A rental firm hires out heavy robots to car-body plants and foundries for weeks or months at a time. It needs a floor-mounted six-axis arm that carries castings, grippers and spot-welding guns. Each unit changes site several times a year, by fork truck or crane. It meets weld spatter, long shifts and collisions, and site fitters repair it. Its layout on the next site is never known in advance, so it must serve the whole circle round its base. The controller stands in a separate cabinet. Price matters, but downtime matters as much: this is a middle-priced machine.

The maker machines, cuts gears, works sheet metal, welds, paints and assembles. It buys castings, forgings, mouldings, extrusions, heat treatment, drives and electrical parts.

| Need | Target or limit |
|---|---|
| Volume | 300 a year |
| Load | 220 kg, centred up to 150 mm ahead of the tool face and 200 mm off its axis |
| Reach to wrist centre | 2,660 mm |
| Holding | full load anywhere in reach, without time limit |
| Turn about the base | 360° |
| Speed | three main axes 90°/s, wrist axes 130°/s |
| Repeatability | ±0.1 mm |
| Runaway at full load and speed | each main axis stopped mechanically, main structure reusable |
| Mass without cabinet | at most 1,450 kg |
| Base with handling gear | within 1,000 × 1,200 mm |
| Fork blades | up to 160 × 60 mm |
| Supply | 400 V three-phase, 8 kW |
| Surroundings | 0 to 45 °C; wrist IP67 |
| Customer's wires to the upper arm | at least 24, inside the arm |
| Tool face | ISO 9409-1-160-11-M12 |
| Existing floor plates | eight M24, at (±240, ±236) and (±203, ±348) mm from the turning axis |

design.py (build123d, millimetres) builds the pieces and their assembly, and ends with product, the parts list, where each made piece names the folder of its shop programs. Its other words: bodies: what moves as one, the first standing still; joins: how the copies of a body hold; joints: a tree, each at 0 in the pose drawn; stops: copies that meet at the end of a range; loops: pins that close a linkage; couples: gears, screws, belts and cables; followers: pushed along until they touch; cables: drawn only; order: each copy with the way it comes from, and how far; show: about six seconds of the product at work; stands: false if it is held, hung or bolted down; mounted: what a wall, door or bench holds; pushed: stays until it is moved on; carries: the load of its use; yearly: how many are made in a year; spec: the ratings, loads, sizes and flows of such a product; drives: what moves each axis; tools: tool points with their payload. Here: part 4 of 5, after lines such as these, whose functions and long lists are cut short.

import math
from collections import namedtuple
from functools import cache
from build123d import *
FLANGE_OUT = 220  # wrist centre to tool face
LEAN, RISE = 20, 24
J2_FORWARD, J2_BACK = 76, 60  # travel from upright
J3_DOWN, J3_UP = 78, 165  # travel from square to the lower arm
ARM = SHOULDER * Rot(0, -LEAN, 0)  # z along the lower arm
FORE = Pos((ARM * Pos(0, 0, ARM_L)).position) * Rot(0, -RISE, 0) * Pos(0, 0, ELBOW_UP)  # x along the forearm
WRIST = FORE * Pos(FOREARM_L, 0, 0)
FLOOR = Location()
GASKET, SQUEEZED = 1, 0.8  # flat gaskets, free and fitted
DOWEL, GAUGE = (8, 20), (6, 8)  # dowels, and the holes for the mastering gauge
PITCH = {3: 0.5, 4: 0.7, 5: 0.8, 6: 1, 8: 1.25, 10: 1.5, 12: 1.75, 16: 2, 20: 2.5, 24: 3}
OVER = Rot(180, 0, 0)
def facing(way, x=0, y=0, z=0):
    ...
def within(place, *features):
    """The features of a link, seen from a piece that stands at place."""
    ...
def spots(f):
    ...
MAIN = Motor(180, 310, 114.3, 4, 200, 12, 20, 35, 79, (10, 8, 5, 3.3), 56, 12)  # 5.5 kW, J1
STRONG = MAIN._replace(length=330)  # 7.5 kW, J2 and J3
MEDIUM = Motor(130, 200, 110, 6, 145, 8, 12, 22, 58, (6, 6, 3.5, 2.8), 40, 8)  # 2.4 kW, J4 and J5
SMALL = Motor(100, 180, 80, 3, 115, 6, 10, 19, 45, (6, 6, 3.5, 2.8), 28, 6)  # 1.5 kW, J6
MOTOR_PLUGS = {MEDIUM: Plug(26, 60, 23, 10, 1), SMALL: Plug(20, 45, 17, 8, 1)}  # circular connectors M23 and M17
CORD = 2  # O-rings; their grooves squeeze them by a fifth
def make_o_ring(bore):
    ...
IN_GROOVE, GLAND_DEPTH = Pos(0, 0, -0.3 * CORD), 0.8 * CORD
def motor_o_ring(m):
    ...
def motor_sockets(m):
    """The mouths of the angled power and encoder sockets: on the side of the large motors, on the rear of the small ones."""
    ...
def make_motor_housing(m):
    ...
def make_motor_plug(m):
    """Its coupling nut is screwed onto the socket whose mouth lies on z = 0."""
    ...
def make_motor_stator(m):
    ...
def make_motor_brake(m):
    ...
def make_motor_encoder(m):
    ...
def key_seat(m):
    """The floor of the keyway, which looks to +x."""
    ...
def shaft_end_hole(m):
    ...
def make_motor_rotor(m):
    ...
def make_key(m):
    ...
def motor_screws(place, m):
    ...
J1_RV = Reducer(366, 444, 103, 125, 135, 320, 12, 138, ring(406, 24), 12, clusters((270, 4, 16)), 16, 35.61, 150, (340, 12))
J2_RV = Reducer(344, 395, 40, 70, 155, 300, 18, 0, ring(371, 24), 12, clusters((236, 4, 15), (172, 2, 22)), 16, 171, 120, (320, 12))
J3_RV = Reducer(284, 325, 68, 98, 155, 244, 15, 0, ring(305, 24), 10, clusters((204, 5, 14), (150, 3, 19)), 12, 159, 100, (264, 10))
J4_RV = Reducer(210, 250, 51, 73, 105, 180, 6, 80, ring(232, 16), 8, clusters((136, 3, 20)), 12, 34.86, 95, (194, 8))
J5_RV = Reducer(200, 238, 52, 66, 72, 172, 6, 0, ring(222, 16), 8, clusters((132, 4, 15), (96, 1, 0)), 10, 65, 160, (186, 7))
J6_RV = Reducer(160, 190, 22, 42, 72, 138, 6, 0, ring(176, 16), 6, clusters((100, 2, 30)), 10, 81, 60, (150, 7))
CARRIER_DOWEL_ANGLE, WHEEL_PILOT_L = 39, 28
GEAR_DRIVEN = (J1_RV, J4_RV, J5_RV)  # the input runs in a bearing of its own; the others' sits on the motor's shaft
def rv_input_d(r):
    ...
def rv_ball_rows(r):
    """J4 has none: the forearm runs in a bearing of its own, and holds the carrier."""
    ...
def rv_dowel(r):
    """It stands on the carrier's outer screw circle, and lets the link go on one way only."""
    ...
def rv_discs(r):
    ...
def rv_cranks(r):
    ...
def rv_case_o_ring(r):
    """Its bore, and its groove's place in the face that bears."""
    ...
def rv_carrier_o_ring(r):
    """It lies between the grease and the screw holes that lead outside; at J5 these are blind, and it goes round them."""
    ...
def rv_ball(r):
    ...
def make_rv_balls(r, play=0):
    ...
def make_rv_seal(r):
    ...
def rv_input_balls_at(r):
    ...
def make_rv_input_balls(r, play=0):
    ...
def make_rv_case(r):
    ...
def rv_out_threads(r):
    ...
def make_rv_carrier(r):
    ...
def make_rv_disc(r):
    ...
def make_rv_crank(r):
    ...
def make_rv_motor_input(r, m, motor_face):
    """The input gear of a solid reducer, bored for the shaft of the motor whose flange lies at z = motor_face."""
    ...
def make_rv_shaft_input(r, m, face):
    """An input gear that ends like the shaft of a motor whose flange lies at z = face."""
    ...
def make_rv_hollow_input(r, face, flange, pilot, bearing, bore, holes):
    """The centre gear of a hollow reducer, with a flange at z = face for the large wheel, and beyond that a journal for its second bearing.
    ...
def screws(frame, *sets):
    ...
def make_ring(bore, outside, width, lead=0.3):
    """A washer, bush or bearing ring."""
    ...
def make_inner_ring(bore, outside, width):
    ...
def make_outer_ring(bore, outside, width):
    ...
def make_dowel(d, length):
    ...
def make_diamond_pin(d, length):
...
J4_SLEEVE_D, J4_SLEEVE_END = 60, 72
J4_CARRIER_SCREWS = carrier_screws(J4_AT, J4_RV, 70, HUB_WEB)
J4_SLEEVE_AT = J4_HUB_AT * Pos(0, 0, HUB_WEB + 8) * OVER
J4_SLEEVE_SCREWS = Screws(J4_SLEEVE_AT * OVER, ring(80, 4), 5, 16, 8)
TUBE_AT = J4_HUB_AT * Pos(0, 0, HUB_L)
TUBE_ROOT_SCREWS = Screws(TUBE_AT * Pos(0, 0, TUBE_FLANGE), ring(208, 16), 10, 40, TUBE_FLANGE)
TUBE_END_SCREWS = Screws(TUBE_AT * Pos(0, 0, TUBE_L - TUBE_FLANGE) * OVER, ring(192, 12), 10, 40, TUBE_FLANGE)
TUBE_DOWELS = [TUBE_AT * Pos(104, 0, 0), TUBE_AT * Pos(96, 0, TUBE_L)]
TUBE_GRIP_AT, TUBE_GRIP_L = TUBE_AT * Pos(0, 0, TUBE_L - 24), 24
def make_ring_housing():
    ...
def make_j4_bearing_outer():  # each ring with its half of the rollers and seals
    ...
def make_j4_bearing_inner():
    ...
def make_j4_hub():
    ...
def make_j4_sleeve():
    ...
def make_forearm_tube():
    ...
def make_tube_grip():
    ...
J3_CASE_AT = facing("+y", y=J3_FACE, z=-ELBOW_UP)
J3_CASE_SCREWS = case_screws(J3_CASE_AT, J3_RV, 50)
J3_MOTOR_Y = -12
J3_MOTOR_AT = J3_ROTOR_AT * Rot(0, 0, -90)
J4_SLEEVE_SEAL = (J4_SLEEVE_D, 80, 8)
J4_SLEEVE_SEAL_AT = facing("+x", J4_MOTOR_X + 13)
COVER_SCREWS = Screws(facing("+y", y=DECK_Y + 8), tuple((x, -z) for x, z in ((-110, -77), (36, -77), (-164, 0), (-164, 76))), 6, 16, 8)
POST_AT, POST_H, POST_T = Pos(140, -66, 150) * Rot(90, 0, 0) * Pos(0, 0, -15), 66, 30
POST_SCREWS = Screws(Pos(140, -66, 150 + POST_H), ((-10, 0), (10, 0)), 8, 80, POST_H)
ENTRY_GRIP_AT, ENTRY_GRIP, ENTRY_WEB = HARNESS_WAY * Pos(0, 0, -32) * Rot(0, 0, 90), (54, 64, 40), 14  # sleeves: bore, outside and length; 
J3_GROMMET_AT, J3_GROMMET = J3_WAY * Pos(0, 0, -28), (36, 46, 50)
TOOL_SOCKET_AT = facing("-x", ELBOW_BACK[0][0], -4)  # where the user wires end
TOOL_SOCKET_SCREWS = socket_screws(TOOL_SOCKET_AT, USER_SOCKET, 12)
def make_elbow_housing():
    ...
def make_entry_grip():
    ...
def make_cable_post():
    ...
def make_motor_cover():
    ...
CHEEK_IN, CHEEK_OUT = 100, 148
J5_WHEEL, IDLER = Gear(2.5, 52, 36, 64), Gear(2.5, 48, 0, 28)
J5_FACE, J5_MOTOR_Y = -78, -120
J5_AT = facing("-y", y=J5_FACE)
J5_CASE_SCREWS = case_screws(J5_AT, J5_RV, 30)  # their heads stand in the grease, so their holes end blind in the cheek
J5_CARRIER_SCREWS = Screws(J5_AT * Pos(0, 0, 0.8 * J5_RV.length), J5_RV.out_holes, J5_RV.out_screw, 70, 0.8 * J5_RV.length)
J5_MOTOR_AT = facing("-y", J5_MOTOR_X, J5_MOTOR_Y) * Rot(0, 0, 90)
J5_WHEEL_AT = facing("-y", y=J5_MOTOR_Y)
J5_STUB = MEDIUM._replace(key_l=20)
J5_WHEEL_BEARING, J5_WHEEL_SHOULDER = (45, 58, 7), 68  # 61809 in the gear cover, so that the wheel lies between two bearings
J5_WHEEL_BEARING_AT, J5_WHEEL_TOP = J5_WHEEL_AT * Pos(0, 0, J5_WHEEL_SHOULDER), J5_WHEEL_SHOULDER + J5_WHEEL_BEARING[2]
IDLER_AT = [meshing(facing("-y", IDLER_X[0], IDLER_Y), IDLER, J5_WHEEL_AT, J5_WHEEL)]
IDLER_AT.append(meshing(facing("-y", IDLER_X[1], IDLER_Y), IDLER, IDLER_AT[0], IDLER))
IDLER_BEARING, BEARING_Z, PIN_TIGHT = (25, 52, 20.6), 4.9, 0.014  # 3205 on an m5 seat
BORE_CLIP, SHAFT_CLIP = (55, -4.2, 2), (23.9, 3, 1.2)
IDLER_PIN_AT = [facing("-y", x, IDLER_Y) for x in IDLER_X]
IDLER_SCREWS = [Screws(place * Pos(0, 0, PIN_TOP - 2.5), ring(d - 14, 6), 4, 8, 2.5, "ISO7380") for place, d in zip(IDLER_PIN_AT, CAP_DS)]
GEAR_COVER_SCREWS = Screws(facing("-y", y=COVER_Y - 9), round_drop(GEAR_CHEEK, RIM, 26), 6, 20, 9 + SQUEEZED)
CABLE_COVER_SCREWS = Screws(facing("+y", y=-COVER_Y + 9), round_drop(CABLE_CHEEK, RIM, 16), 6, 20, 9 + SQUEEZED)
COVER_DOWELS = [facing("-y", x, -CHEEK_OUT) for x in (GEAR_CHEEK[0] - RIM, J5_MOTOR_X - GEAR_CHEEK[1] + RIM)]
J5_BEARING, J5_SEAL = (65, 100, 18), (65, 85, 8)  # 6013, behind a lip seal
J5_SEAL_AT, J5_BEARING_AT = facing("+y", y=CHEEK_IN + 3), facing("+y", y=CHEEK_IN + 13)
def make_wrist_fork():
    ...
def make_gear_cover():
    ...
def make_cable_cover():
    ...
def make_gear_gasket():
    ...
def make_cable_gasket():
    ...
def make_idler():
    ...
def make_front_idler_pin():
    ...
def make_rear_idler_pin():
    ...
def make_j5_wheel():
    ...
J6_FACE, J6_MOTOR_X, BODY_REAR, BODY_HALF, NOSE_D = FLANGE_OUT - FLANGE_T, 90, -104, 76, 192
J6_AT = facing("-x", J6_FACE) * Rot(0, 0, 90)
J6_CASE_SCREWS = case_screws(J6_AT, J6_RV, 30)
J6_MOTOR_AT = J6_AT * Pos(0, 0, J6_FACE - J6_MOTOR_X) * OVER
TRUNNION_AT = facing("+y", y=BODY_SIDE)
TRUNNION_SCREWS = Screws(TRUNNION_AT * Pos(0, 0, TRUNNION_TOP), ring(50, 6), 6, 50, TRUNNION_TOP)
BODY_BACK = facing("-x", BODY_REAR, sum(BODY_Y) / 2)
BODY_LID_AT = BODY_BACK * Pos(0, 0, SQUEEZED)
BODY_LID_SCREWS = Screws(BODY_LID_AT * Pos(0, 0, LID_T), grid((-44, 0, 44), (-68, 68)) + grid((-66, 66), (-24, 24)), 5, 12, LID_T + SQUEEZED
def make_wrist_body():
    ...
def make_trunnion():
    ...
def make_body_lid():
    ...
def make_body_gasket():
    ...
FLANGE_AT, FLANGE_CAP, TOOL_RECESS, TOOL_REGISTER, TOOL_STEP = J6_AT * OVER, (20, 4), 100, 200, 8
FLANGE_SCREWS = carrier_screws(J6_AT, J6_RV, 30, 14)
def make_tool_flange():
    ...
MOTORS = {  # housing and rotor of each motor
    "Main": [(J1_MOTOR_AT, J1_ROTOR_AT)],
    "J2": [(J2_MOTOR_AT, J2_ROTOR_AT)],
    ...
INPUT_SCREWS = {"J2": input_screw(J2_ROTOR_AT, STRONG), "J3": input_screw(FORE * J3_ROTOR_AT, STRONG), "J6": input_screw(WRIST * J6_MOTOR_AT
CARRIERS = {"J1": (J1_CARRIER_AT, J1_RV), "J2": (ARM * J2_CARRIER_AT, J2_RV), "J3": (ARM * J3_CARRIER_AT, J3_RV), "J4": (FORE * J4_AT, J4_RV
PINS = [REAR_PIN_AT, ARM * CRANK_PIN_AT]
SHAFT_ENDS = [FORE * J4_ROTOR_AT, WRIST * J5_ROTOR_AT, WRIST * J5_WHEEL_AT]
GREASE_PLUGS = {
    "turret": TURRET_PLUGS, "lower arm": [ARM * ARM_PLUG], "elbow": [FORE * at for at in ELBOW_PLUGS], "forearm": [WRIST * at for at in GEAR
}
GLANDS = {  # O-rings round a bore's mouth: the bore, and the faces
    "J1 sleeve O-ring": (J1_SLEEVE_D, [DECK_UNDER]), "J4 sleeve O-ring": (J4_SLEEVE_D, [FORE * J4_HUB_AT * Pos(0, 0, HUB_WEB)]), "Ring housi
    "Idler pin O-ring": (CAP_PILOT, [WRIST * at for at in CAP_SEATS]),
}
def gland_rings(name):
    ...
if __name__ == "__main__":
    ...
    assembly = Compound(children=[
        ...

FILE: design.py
        PEG_AT * make_stop_peg(),  # Stop peg-1
        *screws(FLOOR, PEG_SCREW),  # Peg screw
        HARNESS_LUG * make_harness_clamp(),  # Harness clamp-1
        *screws(FLOOR, CLAMP_SCREWS),  # Clamp screw
        J2_CASE_AT * make_rv_case(J2_RV),  # J2 reducer case-1
        J2_CASE_AT * Pos(0, 0, J2_RV.nose) * make_rv_seal(J2_RV),  # J2 reducer seal-1
        *[J2_CASE_AT * at * make_rv_balls(J2_RV) for at in rv_ball_rows(J2_RV)],  # J2 reducer bearing
        ARM * J2_CARRIER_AT * make_rv_carrier(J2_RV),  # J2 reducer carrier-1
        *[ARM * J2_CARRIER_AT * at * make_rv_disc(J2_RV) for at in rv_discs(J2_RV)],  # J2 reducer disc
        *[ARM * J2_CARRIER_AT * at * make_rv_crank(J2_RV) for at in rv_cranks(J2_RV)],  # J2 reducer crank
        J2_CASE_AT * make_rv_motor_input(J2_RV, STRONG, J2_MOTOR_Y - J2_FACE),  # J2 reducer input-1
        *screws(FLOOR, INPUT_SCREWS["J2"]),  # J2 input screw
        J2_CASE_AT * rv_case_o_ring(J2_RV)[1] * IN_GROOVE * make_o_ring(rv_case_o_ring(J2_RV)[0]),  # J2 case O-ring-1
        ARM * J2_CARRIER_AT * OVER * IN_GROOVE * make_o_ring(rv_carrier_o_ring(J2_RV)[0]),  # J2 carrier O-ring-1
        *screws(FLOOR, J2_CASE_SCREWS),  # J2 case screw
        *screws(ARM, J2_CARRIER_SCREWS),  # J2 carrier screw
        ARM * make_lower_arm(),  # Lower arm-1
        ARM * facing("+y", y=HUB_FLOOR) * make_sealing_cap(*HUB_CAP),  # Hub sealing cap-1
        *[ARM * at * make_standoff(*STANDOFF) for at in HUB_POSTS],  # Hub post
        ARM * HUB_COVER_AT * make_hub_cover(),  # Hub cover-1
        *screws(ARM, HUB_COVER_SCREWS),  # Hub cover screw
        *[ARM * at * make_window_grip() for at in WINDOW_GRIPS],  # Window grip
        *[at * make_buffer() for at in [*J2_BUFFERS, ARM * J3_REAR_STOP]],  # Buffer
        ARM * J3_FRONT_STOP * make_buffer(FLAT_BUFFER_H, FLAT_BUFFER_HEAD),  # Flat buffer-1
        *[at * pin for pin in [make_balancer_pin()] for at in PINS],  # Balancer pin
        *[screw for at in PINS for screw in screws(at, PIN_SCREW)],  # Pin screw
        *[at * Pos(0, 0, PIN_END) * cap for cap in [make_pin_cap()] for at in PINS],  # Pin cap
        *[screw for at in PINS for screw in screws(at, CAP_SCREWS)],  # Cap screw
        REAR_EYE_AT * make_rear_eye(),  # Rear eye-1
        FRONT_EYE_AT * make_front_eye(),  # Front eye-1
        *[at * race for race in [make_eye_bearing_outer()] for at in (REAR_EYE_AT, FRONT_EYE_AT)],  # Eye bearing outer
        *[at * Pos(0, 0, PIN_COLLAR) * race for race in [make_eye_bearing_inner()] for at in PINS],  # Eye bearing inner
        *[at * make_balancer_collar() for at in (REAR_COLLAR_AT, FRONT_COLLAR_AT)],  # Balancer collar
        REAR_COLLAR_AT * Pos(0, 0, COLLAR_WEB) * make_spring_plunger(),  # Gas spring plunger-1
        FRONT_COLLAR_AT * Pos(0, 0, COLLAR_WEB) * make_spring_barrel(),  # Gas spring barrel-1
        FORE * J3_CASE_AT * make_rv_case(J3_RV),  # J3 reducer case-1
        FORE * J3_CASE_AT * Pos(0, 0, J3_RV.nose) * make_rv_seal(J3_RV),  # J3 reducer seal-1
        *[FORE * J3_CASE_AT * at * make_rv_balls(J3_RV) for at in rv_ball_rows(J3_RV)],  # J3 reducer bearing
        ARM * J3_CARRIER_AT * make_rv_carrier(J3_RV),  # J3 reducer carrier-1
        *[ARM * J3_CARRIER_AT * at * make_rv_disc(J3_RV) for at in rv_discs(J3_RV)],  # J3 reducer disc
        *[ARM * J3_CARRIER_AT * at * make_rv_crank(J3_RV) for at in rv_cranks(J3_RV)],  # J3 reducer crank
        FORE * J3_CASE_AT * make_rv_motor_input(J3_RV, STRONG, J3_MOTOR_Y - J3_FACE),  # J3 reducer input-1
        *screws(FLOOR, INPUT_SCREWS["J3"]),  # J3 input screw
        FORE * J3_CASE_AT * rv_case_o_ring(J3_RV)[1] * IN_GROOVE * make_o_ring(rv_case_o_ring(J3_RV)[0]),  # J3 case O-ring-1
        ARM * J3_CARRIER_AT * OVER * IN_GROOVE * make_o_ring(rv_carrier_o_ring(J3_RV)[0]),  # J3 carrier O-ring-1
        *screws(FORE, J3_CASE_SCREWS),  # J3 case screw
        *screws(ARM, J3_CARRIER_SCREWS),  # J3 carrier screw
        FORE * make_elbow_housing(),  # Elbow housing-1
        FORE * make_motor_cover(),  # Motor cover-1
        *screws(FORE, COVER_SCREWS),  # Motor cover screw
        FORE * POST_AT * make_cable_post(),  # Cable post-1
        *screws(FORE, POST_SCREWS),  # Post screw
        FORE * TOOL_SOCKET_AT * make_panel_socket(USER_SOCKET),  # Tool socket-1
        *screws(FORE, TOOL_SOCKET_SCREWS),  # Tool socket screw
        FORE * ENTRY_GRIP_AT * make_entry_grip(),  # Entry grip-1
        FORE * J3_GROMMET_AT * make_ring(*J3_GROMMET, 1),  # J3 grommet-1
        FORE * J4_AT * make_rv_case(J4_RV),  # J4 reducer case-1
        FORE * J4_AT * Pos(0, 0, J4_RV.nose) * make_rv_seal(J4_RV),  # J4 reducer seal-1
        FORE * J4_AT * make_rv_carrier(J4_RV),  # J4 reducer carrier-1
        *[FORE * J4_AT * at * make_rv_disc(J4_RV) for at in rv_discs(J4_RV)],  # J4 reducer disc
        *[FORE * J4_AT * at * make_rv_crank(J4_RV) for at in rv_cranks(J4_RV)],  # J4 reducer crank
        FORE * J4_AT * make_rv_hollow_input(J4_RV, J4_WHEEL_FACE, 110, J4_WHEEL_PILOT, J4_WHEEL_BEARING, J4_SLEEVE_D + 3, J4_INPUT_HOLES),  # J4 reducer input-1
        FORE * J4_AT * rv_input_balls_at(J4_RV) * make_rv_input_balls(J4_RV),  # J4 reducer input bearing-1
        FORE * J4_AT * rv_case_o_ring(J4_RV)[1] * IN_GROOVE * make_o_ring(rv_case_o_ring(J4_RV)[0]),  # J4 case O-ring-1
        FORE * J4_AT * OVER * IN_GROOVE * make_o_ring(rv_carrier_o_ring(J4_RV)[0]),  # J4 carrier O-ring-1
        *screws(FORE, J4_CASE_SCREWS),  # J4 case screw

        *screws(FORE, J4_CARRIER_SCREWS),  # J4 carrier screw
        FORE * J4_WHEEL_AT * make_j4_wheel(),  # J4 wheel-1
        *screws(FORE, J4_WHEEL_SCREWS),  # J4 wheel screw
        FORE * J4_WHEEL_BEARING_AT * make_outer_ring(*J4_WHEEL_BEARING),  # J4 wheel bearing outer-1
        FORE * J4_WHEEL_BEARING_AT * make_inner_ring(*J4_WHEEL_BEARING),  # J4 wheel bearing inner-1
        FORE * RING_HOUSING_AT * make_ring_housing(),  # Ring housing-1
        *screws(FORE, RING_SCREWS),  # Ring screw
        FORE * J4_BEARING_AT * make_j4_bearing_outer(),  # J4 bearing outer-1
        FORE * J4_BEARING_AT * make_j4_bearing_inner(),  # J4 bearing inner-1
        *screws(FORE, J4_BEARING_SCREWS),  # J4 bearing screw
        FORE * J4_SLEEVE_SEAL_AT * make_lip_seal(*J4_SLEEVE_SEAL),  # J4 sleeve seal-1
        FORE * J4_HUB_AT * make_j4_hub(),  # J4 hub-1
        FORE * J4_SLEEVE_AT * make_j4_sleeve(),  # J4 sleeve-1
        *screws(FORE, J4_SLEEVE_SCREWS),  # J4 sleeve screw
        FORE * TUBE_AT * make_forearm_tube(),  # Forearm tube-1
        *screws(FORE, TUBE_ROOT_SCREWS, TUBE_END_SCREWS),  # Tube screw
        FORE * TUBE_GRIP_AT * make_tube_grip(),  # Tube grip-1
        *[WRIST * at * Pos(0, 0, -DOWEL[1] / 2) * make_dowel(*DOWEL) for at in COVER_DOWELS],  # Dowel
        *[FORE * at * OVER * Pos(0, 0, -DOWEL[1] / 2) * make_diamond_pin(*DOWEL) for at in TUBE_DOWELS],  # Tube dowel
        *[at * rv_dowel(r) * Pos(0, 0, -DOWEL[1] / 2) * Rot(0, 0, CARRIER_DOWEL_ANGLE) * make_diamond_pin(*DOWEL) for at, r in CARRIERS.values()],  # Carrier dowel
        WRIST * make_wrist_fork(),  # Wrist fork-1
        WRIST * J5_AT * make_rv_case(J5_RV),  # J5 reducer case-1
        WRIST * J5_AT * Pos(0, 0, J5_RV.nose) * make_rv_seal(J5_RV),  # J5 reducer seal-1
        *[WRIST * J5_AT * at * make_rv_balls(J5_RV) for at in rv_ball_rows(J5_RV)],  # J5 reducer bearing
        WRIST * J5_AT * make_rv_carrier(J5_RV),  # J5 reducer carrier-1
        *[WRIST * J5_AT * at * make_rv_disc(J5_RV) for at in rv_discs(J5_RV)],  # J5 reducer disc
        *[WRIST * J5_AT * at * make_rv_crank(J5_RV) for at in rv_cranks(J5_RV)],  # J5 reducer crank
        WRIST * J5_AT * make_rv_shaft_input(J5_RV, J5_STUB, J5_FACE - J5_MOTOR_Y),  # J5 reducer input-1
        WRIST * J5_AT * rv_input_balls_at(J5_RV) * make_rv_input_balls(J5_RV),  # J5 reducer input bearing-1
        WRIST * J5_AT * rv_case_o_ring(J5_RV)[1] * IN_GROOVE * make_o_ring(rv_case_o_ring(J5_RV)[0]),  # J5 case O-ring-1
        WRIST * J5_AT * OVER * IN_GROOVE * make_o_ring(rv_carrier_o_ring(J5_RV)[0]),  # J5 carrier O-ring-1
        *screws(WRIST, J5_CASE_SCREWS),  # J5 case screw
        *screws(WRIST, J5_CARRIER_SCREWS),  # J5 carrier screw
        *[at * pinion for pinion in [make_wrist_pinion()] for _, at in MOTORS["Wrist"]],  # Wrist pinion
        WRIST * J5_WHEEL_AT * make_j5_wheel(),  # J5 wheel-1
        WRIST * J5_WHEEL_BEARING_AT * make_outer_ring(*J5_WHEEL_BEARING),  # J5 wheel bearing outer-1
        WRIST * J5_WHEEL_BEARING_AT * make_inner_ring(*J5_WHEEL_BEARING),  # J5 wheel bearing inner-1
        WRIST * J5_WHEEL_AT * key_seat(J5_STUB) * make_key(J5_STUB),  # J5 wheel key-1
        *[at * Pos(0, 0, PINION_SEAT) * make_ring(*PINION_WASHER) for at in SHAFT_ENDS],  # End washer
        *[screw for at in SHAFT_ENDS for screw in screws(at, END_SCREW)],  # End screw
        *[WRIST * at * idler for idler in [make_idler()] for at in IDLER_AT],  # Idler
        *[WRIST * at * Pos(0, 0, BEARING_Z) * make_outer_ring(*IDLER_BEARING) for at in IDLER_AT],  # Idler bearing outer
        *[WRIST * at * Pos(0, 0, BEARING_Z) * make_inner_ring(*IDLER_BEARING) for at in IDLER_AT],  # Idler bearing inner
        *[WRIST * at * Pos(0, 0, BEARING_Z - BORE_CLIP[2]) * make_circlip(*BORE_CLIP) for at in IDLER_AT],  # Bore circlip
        *[WRIST * at * Pos(0, 0, BEARING_Z - SHAFT_CLIP[2]) * make_circlip(*SHAFT_CLIP) for at in IDLER_AT],  # Shaft circlip
        WRIST * IDLER_PIN_AT[0] * make_front_idler_pin(),  # Front idler pin-1
        WRIST * IDLER_PIN_AT[1] * make_rear_idler_pin(),  # Rear idler pin-1
        *screws(WRIST, *IDLER_SCREWS),  # Idler pin screw
        WRIST * make_gear_cover(),  # Gear cover-1
        WRIST * facing("-y", y=-CHEEK_OUT + (GASKET - SQUEEZED) / 2) * make_gear_gasket(),  # Gear gasket-1
        WRIST * make_cable_cover(),  # Cable cover-1
        WRIST * facing("+y", y=CHEEK_OUT - (GASKET - SQUEEZED) / 2) * make_cable_gasket(),  # Cable gasket-1
        *screws(WRIST, GEAR_COVER_SCREWS, CABLE_COVER_SCREWS),  # Cover screw
        WRIST * J5_BEARING_AT * make_outer_ring(*J5_BEARING),  # J5 bearing outer-1
        WRIST * J5_BEARING_AT * make_inner_ring(*J5_BEARING),  # J5 bearing inner-1
        WRIST * J5_SEAL_AT * make_lip_seal(*J5_SEAL),  # J5 seal-1
        WRIST * TRUNNION_AT * make_trunnion(),  # Trunnion-1
        *screws(WRIST, TRUNNION_SCREWS),  # Trunnion screw
        WRIST * make_wrist_body(),  # Wrist body-1
        WRIST * BODY_BACK * Pos(0, 0, (SQUEEZED - GASKET) / 2) * make_body_gasket(),  # Body gasket-1
        WRIST * BODY_LID_AT * make_body_lid(),  # Body lid-1
        *screws(WRIST, BODY_LID_SCREWS),  # Body lid screw
        WRIST * J6_AT * make_rv_case(J6_RV),  # J6 reducer case-1
        WRIST * J6_AT * Pos(0, 0, J6_RV.nose) * make_rv_seal(J6_RV),  # J6 reducer seal-1
        *[WRIST * J6_AT * at * make_rv_balls(J6_RV) for at in rv_ball_rows(J6_RV)],  # J6 reducer bearing
        WRIST * J6_AT * make_rv_carrier(J6_RV),  # J6 reducer carrier-1
        *[WRIST * J6_AT * at * make_rv_disc(J6_RV) for at in rv_discs(J6_RV)],  # J6 reducer disc
        *[WRIST * J6_AT * at * make_rv_crank(J6_RV) for at in rv_cranks(J6_RV)],  # J6 reducer crank
        WRIST * J6_AT * make_rv_motor_input(J6_RV, SMALL, J6_FACE - J6_MOTOR_X),  # J6 reducer input-1
        *screws(FLOOR, INPUT_SCREWS["J6"]),  # J6 input screw
        WRIST * J6_AT * rv_case_o_ring(J6_RV)[1] * IN_GROOVE * make_o_ring(rv_case_o_ring(J6_RV)[0]),  # J6 case O-ring-1
        WRIST * J6_AT * OVER * IN_GROOVE * make_o_ring(rv_carrier_o_ring(J6_RV)[0]),  # J6 carrier O-ring-1
        *screws(WRIST, J6_CASE_SCREWS),  # J6 case screw
        WRIST * FLANGE_AT * make_tool_flange(),  # Tool flange-1
        *screws(WRIST, FLANGE_SCREWS),  # Flange screw
        WRIST * facing("-x", FLANGE_OUT - TOOL_STEP - 2) * make_sealing_cap(*FLANGE_CAP),  # Flange sealing cap-1
        *[at * make_motor_housing(MAIN) for at, _ in MOTORS["Main"]],  # Main motor housing
        *[at * make_motor_stator(MAIN) for at, _ in MOTORS["Main"]],  # Main motor stator
        *[at * make_motor_brake(MAIN) for at, _ in MOTORS["Main"]],  # Main motor brake
        *[at * make_motor_encoder(MAIN) for at, _ in MOTORS["Main"]],  # Main motor encoder
        *[at * make_motor_rotor(MAIN) for _, at in MOTORS["Main"]],  # Main motor rotor
        *[at * key_seat(MAIN) * make_key(MAIN) for _, at in MOTORS["Main"]],  # Main motor key
        *[at * IN_GROOVE * make_o_ring(motor_o_ring(MAIN)) for at, _ in MOTORS["Main"]],  # Main motor O-ring
        *screws(FLOOR, *[motor_screws(at, MAIN) for at, _ in MOTORS["Main"]]),  # Main motor screw
        *[at * make_motor_housing(STRONG) for at, _ in MOTORS["J2"]],  # J2 motor housing
        *[at * make_motor_stator(STRONG) for at, _ in MOTORS["J2"]],  # J2 motor stator
        *[at * make_motor_brake(STRONG) for at, _ in MOTORS["J2"]],  # J2 motor brake
        *[at * make_motor_encoder(STRONG) for at, _ in MOTORS["J2"]],  # J2 motor encoder
        *[at * make_motor_rotor(STRONG) for _, at in MOTORS["J2"]],  # J2 motor rotor
        *[at * key_seat(STRONG) * make_key(STRONG) for _, at in MOTORS["J2"]],  # J2 motor key
        *[at * IN_GROOVE * make_o_ring(motor_o_ring(STRONG)) for at, _ in MOTORS["J2"]],  # J2 motor O-ring
        *screws(FLOOR, *[motor_screws(at, STRONG) for at, _ in MOTORS["J2"]]),  # J2 motor screw
        *[at * make_motor_housing(STRONG) for at, _ in MOTORS["J3"]],  # J3 motor housing
        *[at * make_motor_stator(STRONG) for at, _ in MOTORS["J3"]],  # J3 motor stator
        *[at * make_motor_brake(STRONG) for at, _ in MOTORS["J3"]],  # J3 motor brake
        *[at * make_motor_encoder(STRONG) for at, _ in MOTORS["J3"]],  # J3 motor encoder
        *[at * make_motor_rotor(STRONG) for _, at in MOTORS["J3"]],  # J3 motor rotor
        *[at * key_seat(STRONG) * make_key(STRONG) for _, at in MOTORS["J3"]],  # J3 motor key
        *[at * IN_GROOVE * make_o_ring(motor_o_ring(STRONG)) for at, _ in MOTORS["J3"]],  # J3 motor O-ring
        *screws(FLOOR, *[motor_screws(at, STRONG) for at, _ in MOTORS["J3"]]),  # J3 motor screw
        *[at * make_motor_housing(MEDIUM) for at, _ in MOTORS["Wrist"]],  # Wrist motor housing
        *[at * make_motor_stator(MEDIUM) for at, _ in MOTORS["Wrist"]],  # Wrist motor stator
        *[at * make_motor_brake(MEDIUM) for at, _ in MOTORS["Wrist"]],  # Wrist motor brake
        *[at * make_motor_encoder(MEDIUM) for at, _ in MOTORS["Wrist"]],  # Wrist motor encoder
        *[at * make_motor_rotor(MEDIUM) for _, at in MOTORS["Wrist"]],  # Wrist motor rotor
        *[at * key_seat(MEDIUM) * make_key(MEDIUM) for _, at in MOTORS["Wrist"]],  # Wrist motor key
        *[at * IN_GROOVE * make_o_ring(motor_o_ring(MEDIUM)) for at, _ in MOTORS["Wrist"]],  # Wrist motor O-ring
        *screws(FLOOR, *[motor_screws(at, MEDIUM) for at, _ in MOTORS["Wrist"]]),  # Wrist motor screw
        *[at * make_motor_housing(SMALL) for at, _ in MOTORS["J6"]],  # J6 motor housing
        *[at * make_motor_stator(SMALL) for at, _ in MOTORS["J6"]],  # J6 motor stator
        *[at * make_motor_brake(SMALL) for at, _ in MOTORS["J6"]],  # J6 motor brake
        *[at * make_motor_encoder(SMALL) for at, _ in MOTORS["J6"]],  # J6 motor encoder
        *[at * make_motor_rotor(SMALL) for _, at in MOTORS["J6"]],  # J6 motor rotor
        *[at * key_seat(SMALL) * make_key(SMALL) for _, at in MOTORS["J6"]],  # J6 motor key
        *[at * IN_GROOVE * make_o_ring(motor_o_ring(SMALL)) for at, _ in MOTORS["J6"]],  # J6 motor O-ring
        *screws(FLOOR, *[motor_screws(at, SMALL) for at, _ in MOTORS["J6"]]),  # J6 motor screw
        *[at * socket * make_motor_plug(MEDIUM) for at, _ in MOTORS["Wrist"] for socket in motor_sockets(MEDIUM)],  # Wrist motor plug
        *[at * socket * make_motor_plug(SMALL) for at, _ in MOTORS["J6"] for socket in motor_sockets(SMALL)],  # J6 motor plug
        *gland_rings("J1 sleeve O-ring"),  # J1 sleeve O-ring
        *gland_rings("J4 sleeve O-ring"),  # J4 sleeve O-ring
        *gland_rings("Ring housing O-ring"),  # Ring housing O-ring
        *gland_rings("Idler pin O-ring"),  # Idler pin O-ring
        *[at * make_grease_plug() for places in GREASE_PLUGS.values() for at in places],  # Grease plug
    ])

# ---------------------------------------------------------------- parts list
RED, BLACK, DARK = "#c8141e paint", "#2b2e32 paint", "blackened steel"
IRON, GEAR_STEEL, PLATE, ALLOY = "ductile iron", "case-hardening steel 16MnCr5", "mild steel S235", "aluminium A356"
MADE = {
    IRON: {"Base": RED, "Turret": RED, "Lower arm": RED, "Elbow housing": RED, "Ring housing": RED, "J4 hub": RED, "Forearm tube": RED, "Wrist body": RED},
    ALLOY: {"Wrist fork": RED, "Motor cover": RED, "Gear cover": RED, "Cable cover": RED},
    GEAR_STEEL: dict.fromkeys(("J1 wheel", "J1 pinion", "J4 wheel", "Wrist pinion", "Idler", "J5 wheel"), "ground steel"),
    PLATE: dict.fromkeys(("Connector plate", "Battery lid", "Hub cover", "Body lid", "Cable post", "Harness bracket", "Base tray"), RED),
    "structural steel S355": dict.fromkeys(("Stop dog", "Left fork loop", "Right fork loop"), RED),  # the loops in a grade for cold bending
    "steel C45": {**dict.fromkeys(("Pin cap", "Rear eye", "Front eye", "Balancer collar", "Front idler pin", "Rear idler pin"), RED), **dict.fromkeys(("J1 sleeve", "J4 sleeve", "Trunnion"), DARK)},
    "alloy steel 42CrMo4": {"Balancer pin": RED, "Stop peg": RED, "Dog pivot": RED, "Tool flange": "#55595e paint"},
    "rubber NBR": dict.fromkeys(("Gear gasket", "Cable gasket", "Body gasket"), "black rubber"),
    "FR4": {"Battery board": "green plastic"},
}
# sizes; rated and peak torque in N m; kW; kg
SERVOS = {"Main": (MAIN, 35, 88, 5.5, 30), "J2": (STRONG, 48, 119, 7.5, 40), "J3": (STRONG, 48, 119, 7.5, 40), "Wrist": (MEDIUM, 15, 45, 2.4, 11.5), "J6": (SMALL, 9.6, 29, 1.5, 6.5)}
# Cap screws are class 12.9 and button heads 10.9; all but the earth screws are set with threadlocker.
# The faces from J4 hub to tube to fork, and the trunnion's foot, are closed with flange sealant. Neither is listed
SCREWS = {
    "Loop screw": LOOP_SCREWS, "Plate screw": [PANEL_SCREWS], "Socket screw": SOCKET_SCREWS, "Earth screw": EARTH_SCREWS, "Lid screw": [LID_SCREWS], "Board screw": [BOARD_SCREWS],
    "J1 carrier screw": [J1_CARRIER_SCREWS], "J1 case screw": [J1_CASE_SCREWS], "J1 sleeve screw": [J1_SLEEVE_SCREWS], "J1 wheel screw": [J1_WHEEL_SCREWS], "J1 end screw": [J1_END_SCREW], "Peg screw": [PEG_SCREW],
    "Bracket screw": BRACKET_SCREWS, "Clamp screw": [CLAMP_SCREWS], "Pivot screw": [PIVOT_SCREW], "Tray screw": [TRAY_SCREWS], "J4 bearing screw": [J4_BEARING_SCREWS],
    "J2 case screw": [J2_CASE_SCREWS], "J2 carrier screw": [J2_CARRIER_SCREWS], "Hub cover screw": [HUB_COVER_SCREWS], "Pin screw": [PIN_SCREW] * 2, "Cap screw": [CAP_SCREWS] * 2,
    "J3 case screw": [J3_CASE_SCREWS], "J3 carrier screw": [J3_CARRIER_SCREWS], "Motor cover screw": [COVER_SCREWS], "Post screw": [POST_SCREWS], "Tool socket screw": [TOOL_SOCKET_SCREWS],
    "J4 case screw": [J4_CASE_SCREWS], "J4 carrier screw": [J4_CARRIER_SCREWS], "J4 wheel screw": [J4_WHEEL_SCREWS], "Ring screw": [RING_SCREWS], "J4 sleeve screw": [J4_SLEEVE_SCREWS],
    "Tube screw": [TUBE_ROOT_SCREWS, TUBE_END_SCREWS], "J5 case screw": [J5_CASE_SCREWS], "J5 carrier screw": [J5_CARRIER_SCREWS], "End screw": [END_SCREW] * 3, "Idler pin screw": IDLER_SCREWS,
    "Cover screw": [GEAR_COVER_SCREWS, CABLE_COVER_SCREWS], "Trunnion screw": [TRUNNION_SCREWS], "Body lid screw": [BODY_LID_SCREWS], "J6 case screw": [J6_CASE_SCREWS], "Flange screw": [FLANGE_SCREWS],
    **{f"{axis} input screw": [s] for axis, s in INPUT_SCREWS.items()},
    **{f"{name} motor screw": [motor_screws(at, m) for at, _ in MOTORS[name]] for name, (m, *_) in SERVOS.items()},
}
PAINTED_OVER = ("Loop screw", "Pivot screw", "Lid screw", "Idler pin screw", "Ring screw", "Tube screw", "J3 carrier screw", "J6 case screw", "Post screw", "Motor cover screw", "Body lid screw")
# sizes; rated torque in N m; kg
REDUCERS = {"J1": (J1_RV, 3900, 82), "J2": (J2_RV, 7000, 100), "J3": (J3_RV, 5800, 68), "J4": (J4_RV, 1470, 25), "J5": (J5_RV, 1600, 17), "J6": (J6_RV, 780, 10)}


def thread(male, d, start, end, fine=0):
    return {"male": male, "d": d, "pitch": fine or PITCH[d], "from": list(start), "to": list(end)}


def threads(*holes):
    return [thread(False, h.tap, at.position, (at * Pos(0, 0, -h.thread)).position) for h in holes for at in spots(h)]


def bought(name, finish, material, grams, *tapped_ends):
    return {"bought": name, "finish": finish, "material": material, "grams": grams, **({"threads": list(tapped_ends)} if tapped_ends else {})}


def stud(d, length, fine=0):
    return thread(True, d, (0, 0, 0), (0, 0, -length), fine)


def o_ring(bore):
    return {"bought": f"ORING {bore}x{CORD}", "material": "rubber NBR", "finish": "black rubber"}


def key_of(m):
    return bought(f"parallel key DIN6885 A {m.key[0]} x {m.key[1]} x {m.key_l}", "bright steel", "steel C45", round(m.key[0] * m.key[1] * m.key_l * 0.0075))


def lip_seal(sizes, grams):
    return bought("rotary shaft seal {} x {} x {}, type A, fkm".format(*sizes), "black rubber", "rubber FKM", grams)


def standoff(size, flats, length, tail):
    return bought(f"male-female hexagon standoff M{size} x {length} + {tail}, {flats} across flats", "zinc steel", "steel", round(flats**2 * length * 0.006),
                  stud(size, tail), thread(False, size, (0, 0, length), (0, 0, length - min(2.5 * size, length - 2))))


def plug_thread(male, at, m):
    plug = MOTOR_PLUGS[m]
    return thread(male, plug.thread, at.position, (at * Pos(0, 0, -plug.engaged)).position, plug.pitch)


def motor_plug(m, amps, grams):
    return bought(f"keyed circular connector M{MOTOR_PLUGS[m].thread}, straight, 630 V {amps} A", "nickel", "zinc", grams, plug_thread(False, FLOOR, m))


def ball_bearing(name, code, sizes, grams):
    return {f"{name} {ring}": bought("ball bearing {}, {} x {} x {}".format(code, *sizes), "ground steel", "bearing steel", g) for ring, g in zip(("outer", "inner"), grams)}


def panel_socket(insert, grams):
    return bought(f"heavy-duty panel connector {insert}", "grey paint", "aluminium", grams)


def servo_pieces(name):
    m, rated, _, kw, kg = SERVOS[name]
    unit = f"AC servo motor {m.frame} frame, 400 V {kw} kW {rated} N m, with 24 V brake{' of 80 N m' * (m == STRONG)}, absolute encoder and thermal protector"
    noses = [plug_thread(True, at, m) for at in motor_sockets(m) if m in MOTOR_PLUGS]
    return {
        f"{name} motor housing": bought(unit, BLACK, "aluminium", 220 * kg, *noses), f"{name} motor stator": bought(unit, "copper", "steel and copper", 410 * kg),
        f"{name} motor rotor": bought(unit, "bright steel", "steel", 240 * kg, *threads(shaft_end_hole(m))),
        f"{name} motor brake": bought(unit, DARK, "steel", 120 * kg), f"{name} motor encoder": bought(unit, "aluminium", "aluminium", 10 * kg),
        f"{name} motor key": key_of(m), f"{name} motor O-ring": o_ring(motor_o_ring(m)),
    }


def reducer_pieces(axis):
    r, rated, kg = REDUCERS[axis]
    unit = f"{'hollow ' if r.hollow else ''}cycloidal reducer, ratio {r.ratio}, {rated} N m, with {'main bearings and ' * bool(rv_ball_rows(r))}output seal"
    inputs = {"J1": [J1_INPUT_HOLES], "J4": [J4_INPUT_HOLES], "J5": within(Pos(0, 0, J5_MOTOR_Y - J5_FACE), shaft_end_hole(J5_STUB))}.get(axis, [])
    return {
        f"{axis} reducer case": bought(unit, RED, "steel", 310 * kg), f"{axis} reducer seal": bought(unit, "black rubber", "rubber FKM", round(0.06 * r.carrier * r.lip[1])),
        **({f"{axis} reducer bearing": bought(unit, "ground steel", "bearing steel", round(0.04 * r.carrier * rv_ball(r) ** 2))} if rv_ball_rows(r) else {}),
        f"{axis} reducer carrier": bought(unit, DARK, "steel", 430 * kg, *(threads(rv_out_threads(r)) if r is not J5_RV else [])),
        f"{axis} reducer disc": bought(unit, "ground steel", "bearing steel", 55 * kg), f"{axis} reducer crank": bought(unit, "bright steel", "steel", round(0.00009 * r.body**2 * r.length)),
        f"{axis} reducer input": bought(unit, "bright steel", "steel", 56 * kg, *threads(*inputs)),
        **({f"{axis} reducer input bearing": bought(unit, "ground steel", "bearing steel", round(0.6 * rv_input_d(r)))} if r in GEAR_DRIVEN else {}),
        f"{axis} case O-ring": o_ring(rv_case_o_ring(r)[0]), f"{axis} carrier O-ring": o_ring(rv_carrier_o_ring(r)[0]),
    }


GAS_SPRING = f"nitrogen gas spring, 35 to 51 kN, stroke {SPRING_IN + SPRING_OUT}, with filling valve"
SPRING_THREAD = thread(True, SPRING_STUD[0], (0, 0, -COLLAR_WEB), (0, 0, -COLLAR_WEB - SPRING_STUD[1]))
PIECES = {
    **{name: {"folder": name.lower().replace(" ", "_"), "material": material, "finish": finish} for material, names in MADE.items() for name, finish in names.items()},
    **{name: {"bought": f"{s.standard} M{s.size}x{s.length}", "finish": RED if name in PAINTED_OVER else DARK} for name, (s, *_) in SCREWS.items()},
    **{k: v for name in SERVOS for k, v in servo_pieces(name).items()},
    **{k: v for axis in REDUCERS for k, v in reducer_pieces(axis).items()},
    **{name: o_ring(bore + 2 * CORD) for name, (bore, _) in GLANDS.items()},
    "Lifting eye": bought("eye bolt DIN580 M16, 700 kg", RED, "forged steel C15E", 273, stud(EYE_D, EYE_L)),
    "Dowel": {"bought": "ISO2338 {}x{}".format(*DOWEL)},  # m6 in a reamed hole, drawn at its nominal size
    **dict.fromkeys(("Carrier dowel", "Tube dowel"), bought("diamond locating pin {} x {}, hardened".format(*DOWEL), "ground steel", "steel", 6.5)),
    "Power socket": panel_socket("24B, 10 poles 1000 V 70 A, 12 poles 10 A and earth", 520), "Panel socket": panel_socket("16B, 9 poles 690 V 40 A, 12 poles 10 A and earth", 330),
    "Encoder socket": panel_socket("10B, 51 poles 160 V 10 A", 230), "User socket": panel_socket("6B, 34 pins 160 V 10 A", 180), "Tool socket": panel_socket("6B, 34 sockets 160 V 10 A", 180),
    "Wrist motor plug": motor_plug(MEDIUM, 30, 110), "J6 motor plug": motor_plug(SMALL, 14, 45),
    "Earth lug": bought("ring terminal M5, 6 mm2", "tin", "copper", 1.6),
    "Board post": standoff(*BOARD_POST), "Hub post": standoff(*STANDOFF), "Bracket post": standoff(*STANDOFF),
    "Toothed washer": bought("toothed lock washer DIN6798 A M5", "zinc steel", "spring steel", 0.3),
    "Harness grip": bought("split cable grommet and cord grip for thirteen cables, 80 hole", "black rubber", "rubber NBR", 100),
    "Window grip": bought("split cable grommet and cord grip for nine cables, 62 opening", "black rubber", "rubber NBR", 130),
    "Entry grip": bought("split cable grommet and cord grip for nine cables, 62 hole", "black rubber", "rubber NBR", 70),
    "Tube grip": bought("split cable grommet and cord grip for four cables, 146 duct", "black rubber", "rubber NBR", 500),
    "J3 grommet": bought("split sleeve grommet {} x {} x {}".format(*J3_GROMMET), "black rubber", "rubber NBR", 38),
    "Harness clamp": bought("block clamp for nine cables", "black plastic", "PA6", 70),  # its two halves as one
    "J1 seal": lip_seal(J1_SEAL, 80), "J5 seal": lip_seal(J5_SEAL, 36), "J4 sleeve seal": lip_seal(J4_SLEEVE_SEAL, 35),
    "Hub sealing cap": bought("sealing cap {} x {}, rubber-covered steel".format(*HUB_CAP), "black rubber", "rubber NBR", 40),
    "Flange sealing cap": bought("sealing cap {} x {}, rubber-covered steel".format(*FLANGE_CAP), "black rubber", "rubber NBR", 2),

    "J1 end washer": bought("washer DIN440 M12", DARK, "steel", 45), "End washer": bought("large washer 8.4 x 30 x 2", DARK, "steel", 10),
    "Buffer": bought("stop buffer {} x {} M{}, solid polyurethane".format(BUFFER_D, BUFFER_H, BUFFER_STUD[0]), RED, "rubber", 200, stud(*BUFFER_STUD)),  # polyurethane on a steel foot
    "Flat buffer": bought("stop buffer {} x {} M{}, solid polyurethane".format(BUFFER_D, FLAT_BUFFER_H, BUFFER_STUD[0]), RED, "rubber", 100, stud(*BUFFER_STUD)),
    **{f"Eye bearing {ring}": bought("needle roller bearing NA6912 C3, sealed and greased, 60 x 85 x 45, 175 kN static", "ground steel", "bearing steel", grams) for ring, grams in (("outer", 530), ("inner", 280))},
    **{f"J4 bearing {ring}": bought("sealed crossed roller ring with mounting holes, 160 x 295 x 35", finish, "bearing steel", grams) for ring, finish, grams in (("outer", RED, 6800), ("inner", "ground steel", 4600))},
    **ball_bearing("J1 wheel bearing", "61826 C3", J1_WHEEL_BEARING, (530, 400)), **ball_bearing("J4 wheel bearing", "61814 C3", J4_WHEEL_BEARING, (80, 60)),
    **ball_bearing("J5 wheel bearing", "61809 C3", J5_WHEEL_BEARING, (23, 17)),
    "Gas spring barrel": bought(GAS_SPRING, "#5f6d7a paint", "steel", 7000, SPRING_THREAD), "Gas spring plunger": bought(GAS_SPRING, BLACK, "steel", 6000, SPRING_THREAD),
    "J5 wheel key": key_of(J5_STUB),
    **{f"Idler bearing {ring}": bought("double-row angular contact ball bearing 3205 C3, 25 x 52 x 20.6", "ground steel", "bearing steel", grams) for ring, grams in (("outer", 110), ("inner", 70))},
    **ball_bearing("J5 bearing", "6013-2RS C3", J5_BEARING, (270, 170)),
    "Bore circlip": {**bought("bore circlip DIN 472 52 x 2", DARK, "spring steel", 8), "flexible": True},
    "Shaft circlip": {**bought("shaft circlip DIN 471 25 x 1.2", DARK, "spring steel", 2), "flexible": True},
    "Grease plug": bought("screw plug DIN908 M12x1.5 with sealing ring", DARK, "steel", 13, stud(PLUG_D, PLUG_L, PLUG_PITCH)),
    "Drain plug": bought("taper screw plug DIN906 M16x1.5", DARK, "steel", 12, stud(DRAIN_D, DRAIN_L, PLUG_PITCH)),
}


# ---------------------------------------------------------------- what moves as one
def copies(name, *numbers):
    """Copies by number; all the screws of a name, or else the first copy, if none is given."""
    every = range(1, sum(len(s.points) for s in SCREWS[name]) + 1) if name in SCREWS else [1]
    return [f"{name}-{k}" for k in numbers or every]


def each(*names):
    return [copy for name in names for copy in copies(name)]


def span(name, first, last):
    return copies(name, *range(first, last + 1))


def case_side(axis):
    return each(f"{axis} reducer case", f"{axis} reducer seal") + copies(f"{axis} reducer bearing", 1, 2) * (axis != "J4") + each(f"{axis} reducer input bearing") * (axis not in INPUT_SCREWS)


def carrier_side(axis):
    return each(f"{axis} reducer carrier") + copies(f"{axis} reducer disc", 1, 2) + copies(f"{axis} reducer crank", 1, 2, 3)


SERVO_OF = {"J1": ("Main", 1), "J2": ("J2", 1), "J3": ("J3", 1), "J4": ("Wrist", 1), "J5": ("Wrist", 2), "J6": ("J6", 1)}


def motor(axis, *parts):
    name, k = SERVO_OF[axis]
    return [copy for part in parts for copy in (span(f"{name} motor screw", 4 * k - 3, 4 * k) if part == "screw" else [f"{name} motor {part}-{k}"])]


def driving(axis):
    """What stays with the link that carries the drive."""
    return case_side(axis) + each(f"{axis} case O-ring", f"{axis} case screw") + motor(axis, "housing", "stator", "brake", "encoder", "O-ring", "screw")


def driven(axis):
    return carrier_side(axis) + each(f"{axis} carrier O-ring", "Flange screw" if axis == "J6" else f"{axis} carrier screw") + carrier_dowel(axis)


def carrier_dowel(axis):
    return copies("Carrier dowel", list(CARRIERS).index(axis) + 1)


def plugs_of(body):
    owners = [owner for owner, places in GREASE_PLUGS.items() for _ in places]
    return [f"Grease plug-{k}" for k, owner in enumerate(owners, 1) if owner == body]


def shaft_end(k):
    return copies("End washer", k) + copies("End screw", k)


def pin_set(k):
    return copies("Balancer pin", k) + copies("Pin screw", k) + copies("Pin cap", k) + span("Cap screw", 4 * k - 3, 4 * k) + copies("Eye bearing inner", k)


def bracket_set(k):
    return copies("Harness bracket", k) + copies("Harness grip", k) + span("Bracket post", 2 * k - 1, 2 * k) + span("Bracket screw", 2 * k - 1, 2 * k)


def idler_set(k):
    return copies("Idler", k) + copies("Idler bearing outer", k) + copies("Bore circlip", k)


BODIES = {
    "base": each("Base") + driven("J1") + bracket_set(1),
    "dog": each("Stop dog"),
    "turret": each("Turret", "J1 seal", "J1 wheel bearing outer", "Stop peg", "Peg screw", "Harness clamp", "Clamp screw") + driving("J1") + driving("J2") + copies("Buffer", 1, 2) + pin_set(1) + bracket_set(2) + plugs_of("turret"),
    "J1 wheel": each("J1 reducer input", "J1 wheel", "J1 wheel screw", "J1 wheel bearing inner"),
    "J1 rotor": motor("J1", "rotor", "key") + each("J1 pinion", "J1 end washer", "J1 end screw"),
    "J2 rotor": motor("J2", "rotor", "key") + each("J2 reducer input", "J2 input screw"),
    "lower arm": each("Lower arm", "Hub sealing cap", "Hub cover", "Hub cover screw", "Flat buffer") + copies("Hub post", 1, 2) + driven("J2") + driven("J3") + copies("Buffer", 3) + pin_set(2) + plugs_of("lower arm") + copies("Window grip", 1, 2),
    "plunger": each("Rear eye", "Eye bearing outer", "Balancer collar", "Gas spring plunger"),
    "barrel": each("Front eye", "Gas spring barrel") + copies("Eye bearing outer", 2) + copies("Balancer collar", 2),
    "elbow": each("Elbow housing", "Motor cover", "Motor cover screw", "Cable post", "Post screw", "Tool socket", "Tool socket screw", "Ring housing", "Ring screw", "J4 sleeve seal", "Ring housing O-ring", "Entry grip", "J3 grommet")
    + each("J4 bearing outer", "J4 wheel bearing outer") + driving("J3") + driving("J4") + copies("Wrist motor plug", 1, 2) + plugs_of("elbow"),
    "J3 rotor": motor("J3", "rotor", "key") + each("J3 reducer input", "J3 input screw"),
    "J4 wheel": each("J4 reducer input", "J4 wheel", "J4 wheel screw", "J4 wheel bearing inner"),
    "J4 rotor": motor("J4", "rotor", "key") + copies("Wrist pinion", 1) + shaft_end(1),
    "forearm": each("J4 hub", "J4 sleeve", "J4 sleeve screw", "Forearm tube", "Tube screw", "Wrist fork", "Gear cover", "Gear gasket", "Cable cover", "Cable gasket", "Cover screw", "J5 bearing outer", "J5 wheel bearing outer")
    + each("J4 sleeve O-ring", "Tube grip", "Front idler pin", "Rear idler pin", "Idler pin screw") + copies("Idler pin O-ring", 1, 2) + copies("Idler bearing inner", 1, 2) + copies("Shaft circlip", 1, 2)
    + each("J4 bearing inner", "J4 bearing screw", "J5 seal") + span("Dowel", 1, 2) + span("Tube dowel", 1, 2) + driven("J4") + driving("J5") + copies("Wrist motor plug", 3, 4) + plugs_of("forearm"),
    "J5 wheel": each("J5 reducer input", "J5 wheel", "J5 wheel key", "J5 wheel bearing inner") + shaft_end(3),
    "front idler": idler_set(1),
    "rear idler": idler_set(2),
    "J5 rotor": motor("J5", "rotor", "key") + copies("Wrist pinion", 2) + shaft_end(2),
    "wrist": each("Wrist body", "Body gasket", "Body lid", "Body lid screw", "Trunnion", "Trunnion screw", "J5 bearing inner") + driven("J5") + driving("J6") + copies("J6 motor plug", 1, 2) + plugs_of("wrist"),
    "J6 rotor": motor("J6", "rotor", "key") + each("J6 reducer input", "J6 input screw"),
    "flange": each("Tool flange", "Flange sealing cap") + driven("J6"),
}


def axis_of(place):
    return list(Plane(place).z_dir)


def hinge(name, on, moves, place, travel=None, **words):
    return {"name": name, "type": "hinge", "on": on, "moves": moves, "at": list(place.position), "axis": axis_of(place), **({"range": travel} if travel else {}), **words}


def spinning(body, on, place):
    return hinge(body, on, body, place)


J3_POSE = RISE - LEAN
JOINTS = [  # the controller ends each axis's range; J1 to J3 meet their dog or buffers 0.5 to 2 degrees further on
    hinge("J1", "base", "turret", J1_AT * Pos(0, 0, J1_RV.length / 2), [-180, 180]),
    hinge("J2", "turret", "lower arm", J2_CASE_AT * Pos(0, 0, J2_RV.length / 2), [LEAN - J2_BACK, LEAN + J2_FORWARD]),
    hinge("J3", "lower arm", "elbow", FORE * J3_CASE_AT * Pos(0, 0, J3_RV.length / 2), [J3_POSE - J3_UP, J3_POSE + J3_DOWN]),
    hinge("J4", "elbow", "forearm", FORE * J4_BEARING_AT * Pos(0, 0, J4_BEARING[2] / 2), [-355, 355]),
    hinge("J5", "forearm", "wrist", WRIST * facing("+y"), [-125, 125]),
    hinge("J6", "wrist", "flange", WRIST * facing("+x", J6_FACE - J6_RV.length / 2), [-360, 360]),
    hinge("dog", "base", "dog", DOG_AT * Pos(0, 0, DOG_T / 2), [-DOG_SWING, DOG_SWING]),
    hinge("balancer swing", "turret", "plunger", facing("+y", *REAR_POINT)),
    {"name": "balancer stroke", "type": "slide", "on": "plunger", "moves": "barrel", "at": list((REAR_POINT + CRANK_POINT) / 2), "axis": list(SPRING_WAY), "range": [-SPRING_IN, SPRING_OUT]},
    spinning("J1 wheel", "turret", J1_AT * Pos(0, 0, J1_RV.length / 2)), spinning("J1 rotor", "turret", J1_MOTOR_AT * OVER),
    spinning("J2 rotor", "turret", J2_MOTOR_AT * OVER), spinning("J3 rotor", "elbow", FORE * J3_MOTOR_AT * OVER),
    spinning("J4 wheel", "elbow", FORE * J4_AT * Pos(0, 0, J4_RV.length / 2) * OVER), spinning("J4 rotor", "elbow", FORE * J4_MOTOR_AT),
    spinning("J5 wheel", "forearm", WRIST * J5_WHEEL_AT * OVER), spinning("J5 rotor", "forearm", WRIST * J5_MOTOR_AT * OVER),
    *[spinning(body, "forearm", WRIST * at * Pos(0, 0, IDLER.end / 2) * OVER) for body, at in zip(("front idler", "rear idler"), IDLER_AT)],
    spinning("J6 rotor", "wrist", WRIST * J6_MOTOR_AT),
]


def reduced(follows, axis):
    return {"follows": follows, "drive": axis, "ratio": REDUCERS[axis][0].ratio, "between": each(f"{axis} reducer input", f"{axis} reducer carrier"), "unit": True}


def geared(follows, drive, small, large, *between):
    return {"follows": follows, "drive": drive, "ratio": -large.teeth / small.teeth, "between": list(between)}


COUPLES = [
    reduced("J1 wheel", "J1"), geared("J1 rotor", "J1 wheel", J1_PINION, J1_WHEEL, "J1 pinion-1", "J1 wheel-1"),
    reduced("J2 rotor", "J2"), reduced("J3 rotor", "J3"),
    reduced("J4 wheel", "J4"), geared("J4 rotor", "J4 wheel", WRIST_PINION, J4_WHEEL, "Wrist pinion-1", "J4 wheel-1"),
    reduced("J5 wheel", "J5"), geared("front idler", "J5 wheel", IDLER, J5_WHEEL, "Idler-1", "J5 wheel-1"),
    geared("rear idler", "front idler", IDLER, IDLER, "Idler-2", "Idler-1"), geared("J5 rotor", "rear idler", WRIST_PINION, IDLER, "Wrist pinion-2", "Idler-2"),
    reduced("J6 rotor", "J6"),
]
SPUR_STAGE = {"J1": J1_WHEEL.teeth / J1_PINION.teeth, "J4": J4_WHEEL.teeth / WRIST_PINION.teeth, "J5": J5_WHEEL.teeth / WRIST_PINION.teeth}
SPEEDS, EFFICIENCY = {"J1": 102, "J2": 105, "J3": 110, "J4": 165, "J5": 150, "J6": 220}, 0.85  # each at about 3000 motor rpm


def drive(axis):
    """What motor and gearing give, or what the reducer bears if that is less. The balancer's help at J2 is not in it."""
    _, rated, peak, *_ = SERVOS[SERVO_OF[axis][0]]
    r, most, _ = REDUCERS[axis]
    gain = r.ratio * SPUR_STAGE.get(axis, 1) * EFFICIENCY
    return {"joint": axis, "by": motor(axis, "stator", "rotor"), "rated": round(min(rated * gain, most)), "peak": round(min(peak * gain, 2.5 * most)), "speed": SPEEDS[axis], "brake": True}


# ---------------------------------------------------------------- order of assembly
def put(names, place=None, travel=None):
    """The copies come in against the z axis of place."""
    return {"put": names, **({"from": axis_of(place), "travel": travel} if place else {})}


def screw_in(name, frame=FLOOR, which=0, travel=None):
    sets = SCREWS[name]
    first = sum(len(s.points) for s in sets[:which])
    return put(span(name, first + 1, first + len(sets[which].points)), frame * sets[which].at, travel or sets[which].length + 2)


def beside_the_tube(which):
    """The screws of a tube flange come in from the side, between the two flanges."""
    s = SCREWS["Tube screw"][which]
    names = screw_in("Tube screw", FORE, which)["put"]
    return [{"put": [name], "path": [list(Plane(FORE * at).z_dir * (s.length + 2)), list((FORE * at).position - (FORE * s.at).position)]} for name, at in zip(names, spots(s))]


def group(name, *steps_):
    return {"group": name, "steps": list(steps_)}


def reducer_group(axis, place, *more):
    r = REDUCERS[axis][0]
    return group(f"{axis} reducer", put(case_side(axis) + carrier_side(axis) + each(f"{axis} reducer input")),
                 put(each(f"{axis} case O-ring"), place * rv_case_o_ring(r)[1], r.length + 60), put(each(f"{axis} carrier O-ring"), place * OVER, 10), put(carrier_dowel(axis), place * OVER, 15), *more)


def motor_steps(axis, *more):
    name, k = SERVO_OF[axis]
    m = SERVOS[name][0]
    housing, rotor = MOTORS[name][k - 1]
    return [group(f"{axis} motor", put(motor(axis, "housing", "stator", "rotor", "brake", "encoder")), put(motor(axis, "O-ring"), housing, 100), put(motor(axis, "key"), rotor * key_seat(m), 20), *more),
            put([f"@{axis} motor"], housing * OVER, m.length + m.shaft_l), screw_in(f"{name} motor screw", which=k - 1),
            *([screw_in(f"{axis} input screw", travel=260)] if axis in INPUT_SCREWS else [])]


def keyed_on(gear, k):
    return [put([gear], SHAFT_ENDS[k - 1], 70), put(copies("End washer", k), SHAFT_ENDS[k - 1], 20), screw_in("End screw", SHAFT_ENDS[k - 1], k - 1)]


def one_by_one(name, places, travel, first=1):
    return [put(copies(name, first + k), at, travel) for k, at in enumerate(places)]


def plugged(body):
    return [put([name], at, 40) for name, at in zip(plugs_of(body), GREASE_PLUGS[body])]


def both_rings(name, k=1):
    return copies(f"{name} outer", k) + copies(f"{name} inner", k)


def idler_steps(k, pin):
    outward = WRIST * IDLER_AT[k - 1]
    return [put(copies("Idler pin O-ring", k), outward, 20), put(each(pin), outward, 60), screw_in("Idler pin screw", WRIST, k - 1),
            group(f"idler {k}", put(copies("Idler", k)), put(both_rings("Idler bearing", k), outward * OVER, 40), put(copies("Bore circlip", k), outward * OVER, 20)),
            put([f"@idler {k}"], outward * OVER, 60), put(copies("Shaft circlip", k), outward * OVER, 30)]


def bracket_steps(k):
    foot = BRACKET_FEET[k - 1]
    return [put(span("Bracket post", 2 * k - 1, 2 * k), foot, 45), group(f"bracket {k}", put(copies("Harness bracket", k)), put(copies("Harness grip", k), GRIPS[k - 1], 20)),
            put([f"@bracket {k}"], foot, 40), screw_in("Bracket screw", which=k - 1)]


def earth_steps(k):
    return [put(copies(name, k), EARTHS[k - 1], 10) for name in ("Toothed washer", "Earth lug")] + [screw_in("Earth screw", which=k - 1)]


def eye_group(name, eye, place, k):
    return group(name, put(each(eye)), put(both_rings("Eye bearing", k), place, 60))


ABOVE, BELOW, LEFT, RIGHT, AHEAD = FLOOR, OVER, facing("+y"), facing("-y"), FORE * facing("+x")
ORDER = [
    put(each("Base")),
    put(copies("Left fork loop", 1, 2) + copies("Right fork loop", 1, 2), ABOVE, 60), put(each("Loop screw"), ABOVE, 45), put(span("Lifting eye", 1, 4), ABOVE, 40),
    put(each("Stop dog"), ABOVE, 50), put(each("Dog pivot"), ABOVE, 100), screw_in("Pivot screw"), put(each("Drain plug"), J1_DRAIN, 20), *earth_steps(2),
    reducer_group("J1", J1_AT, put(each("J1 wheel"), ABOVE, 40), screw_in("J1 wheel screw"), put(both_rings("J1 wheel bearing"), ABOVE, 30)),
    group("turret", put(each("Turret")), put(each("J1 seal"), BELOW, 100), put(["@J1 reducer"], BELOW, 120), screw_in("J1 case screw"), put(each("Stop peg"), BELOW, 70), screw_in("Peg screw")),
    put(["@turret"], ABOVE, 200), screw_in("J1 carrier screw"), put(each("J1 sleeve O-ring"), BELOW, 180), put(each("J1 sleeve"), BELOW, 440), screw_in("J1 sleeve screw"), *bracket_steps(1), *bracket_steps(2),
    *plugged("turret"), *one_by_one("Buffer", J2_BUFFERS, 25), put(each("Harness clamp"), HARNESS_LUG, 20), screw_in("Clamp screw"),
    *motor_steps("J1", put(each("J1 pinion"), J1_ROTOR_AT, 90), put(each("J1 end washer"), J1_ROTOR_AT, 10), screw_in("J1 end screw")),
    reducer_group("J2", J2_CASE_AT), put(["@J2 reducer"], RIGHT, 220), screw_in("J2 case screw"), *motor_steps("J2"),
    group("lower arm", put(each("Lower arm")), put(copies("Buffer", 3), ARM * J3_REAR_STOP, 25), put(each("Flat buffer"), ARM * J3_FRONT_STOP, 25), *plugged("lower arm"), put(copies("Window grip", 1, 2), LEFT, 50)),
    put(["@lower arm"], RIGHT, 200), screw_in("J2 carrier screw", ARM), put(each("Hub sealing cap"), RIGHT, 50), put(copies("Hub post", 1, 2), RIGHT, 50), put(each("Hub cover"), RIGHT, 120), screw_in("Hub cover screw", ARM),
    reducer_group("J3", FORE * J3_CASE_AT),
    reducer_group("J4", FORE * J4_AT),
    group("J4 drive", put(each("J4 hub")), put(both_rings("J4 bearing"), AHEAD * OVER, 50), screw_in("J4 bearing screw", FORE), put(each("Ring housing"), AHEAD * OVER, 20),
          put(["@J4 reducer"], AHEAD * OVER, 80), screw_in("J4 carrier screw", FORE), screw_in("J4 case screw", FORE),  # the case is centred between these two
          put(each("J4 wheel"), AHEAD * OVER, 50), screw_in("J4 wheel screw", FORE), put(both_rings("J4 wheel bearing"), AHEAD * OVER, 20)),
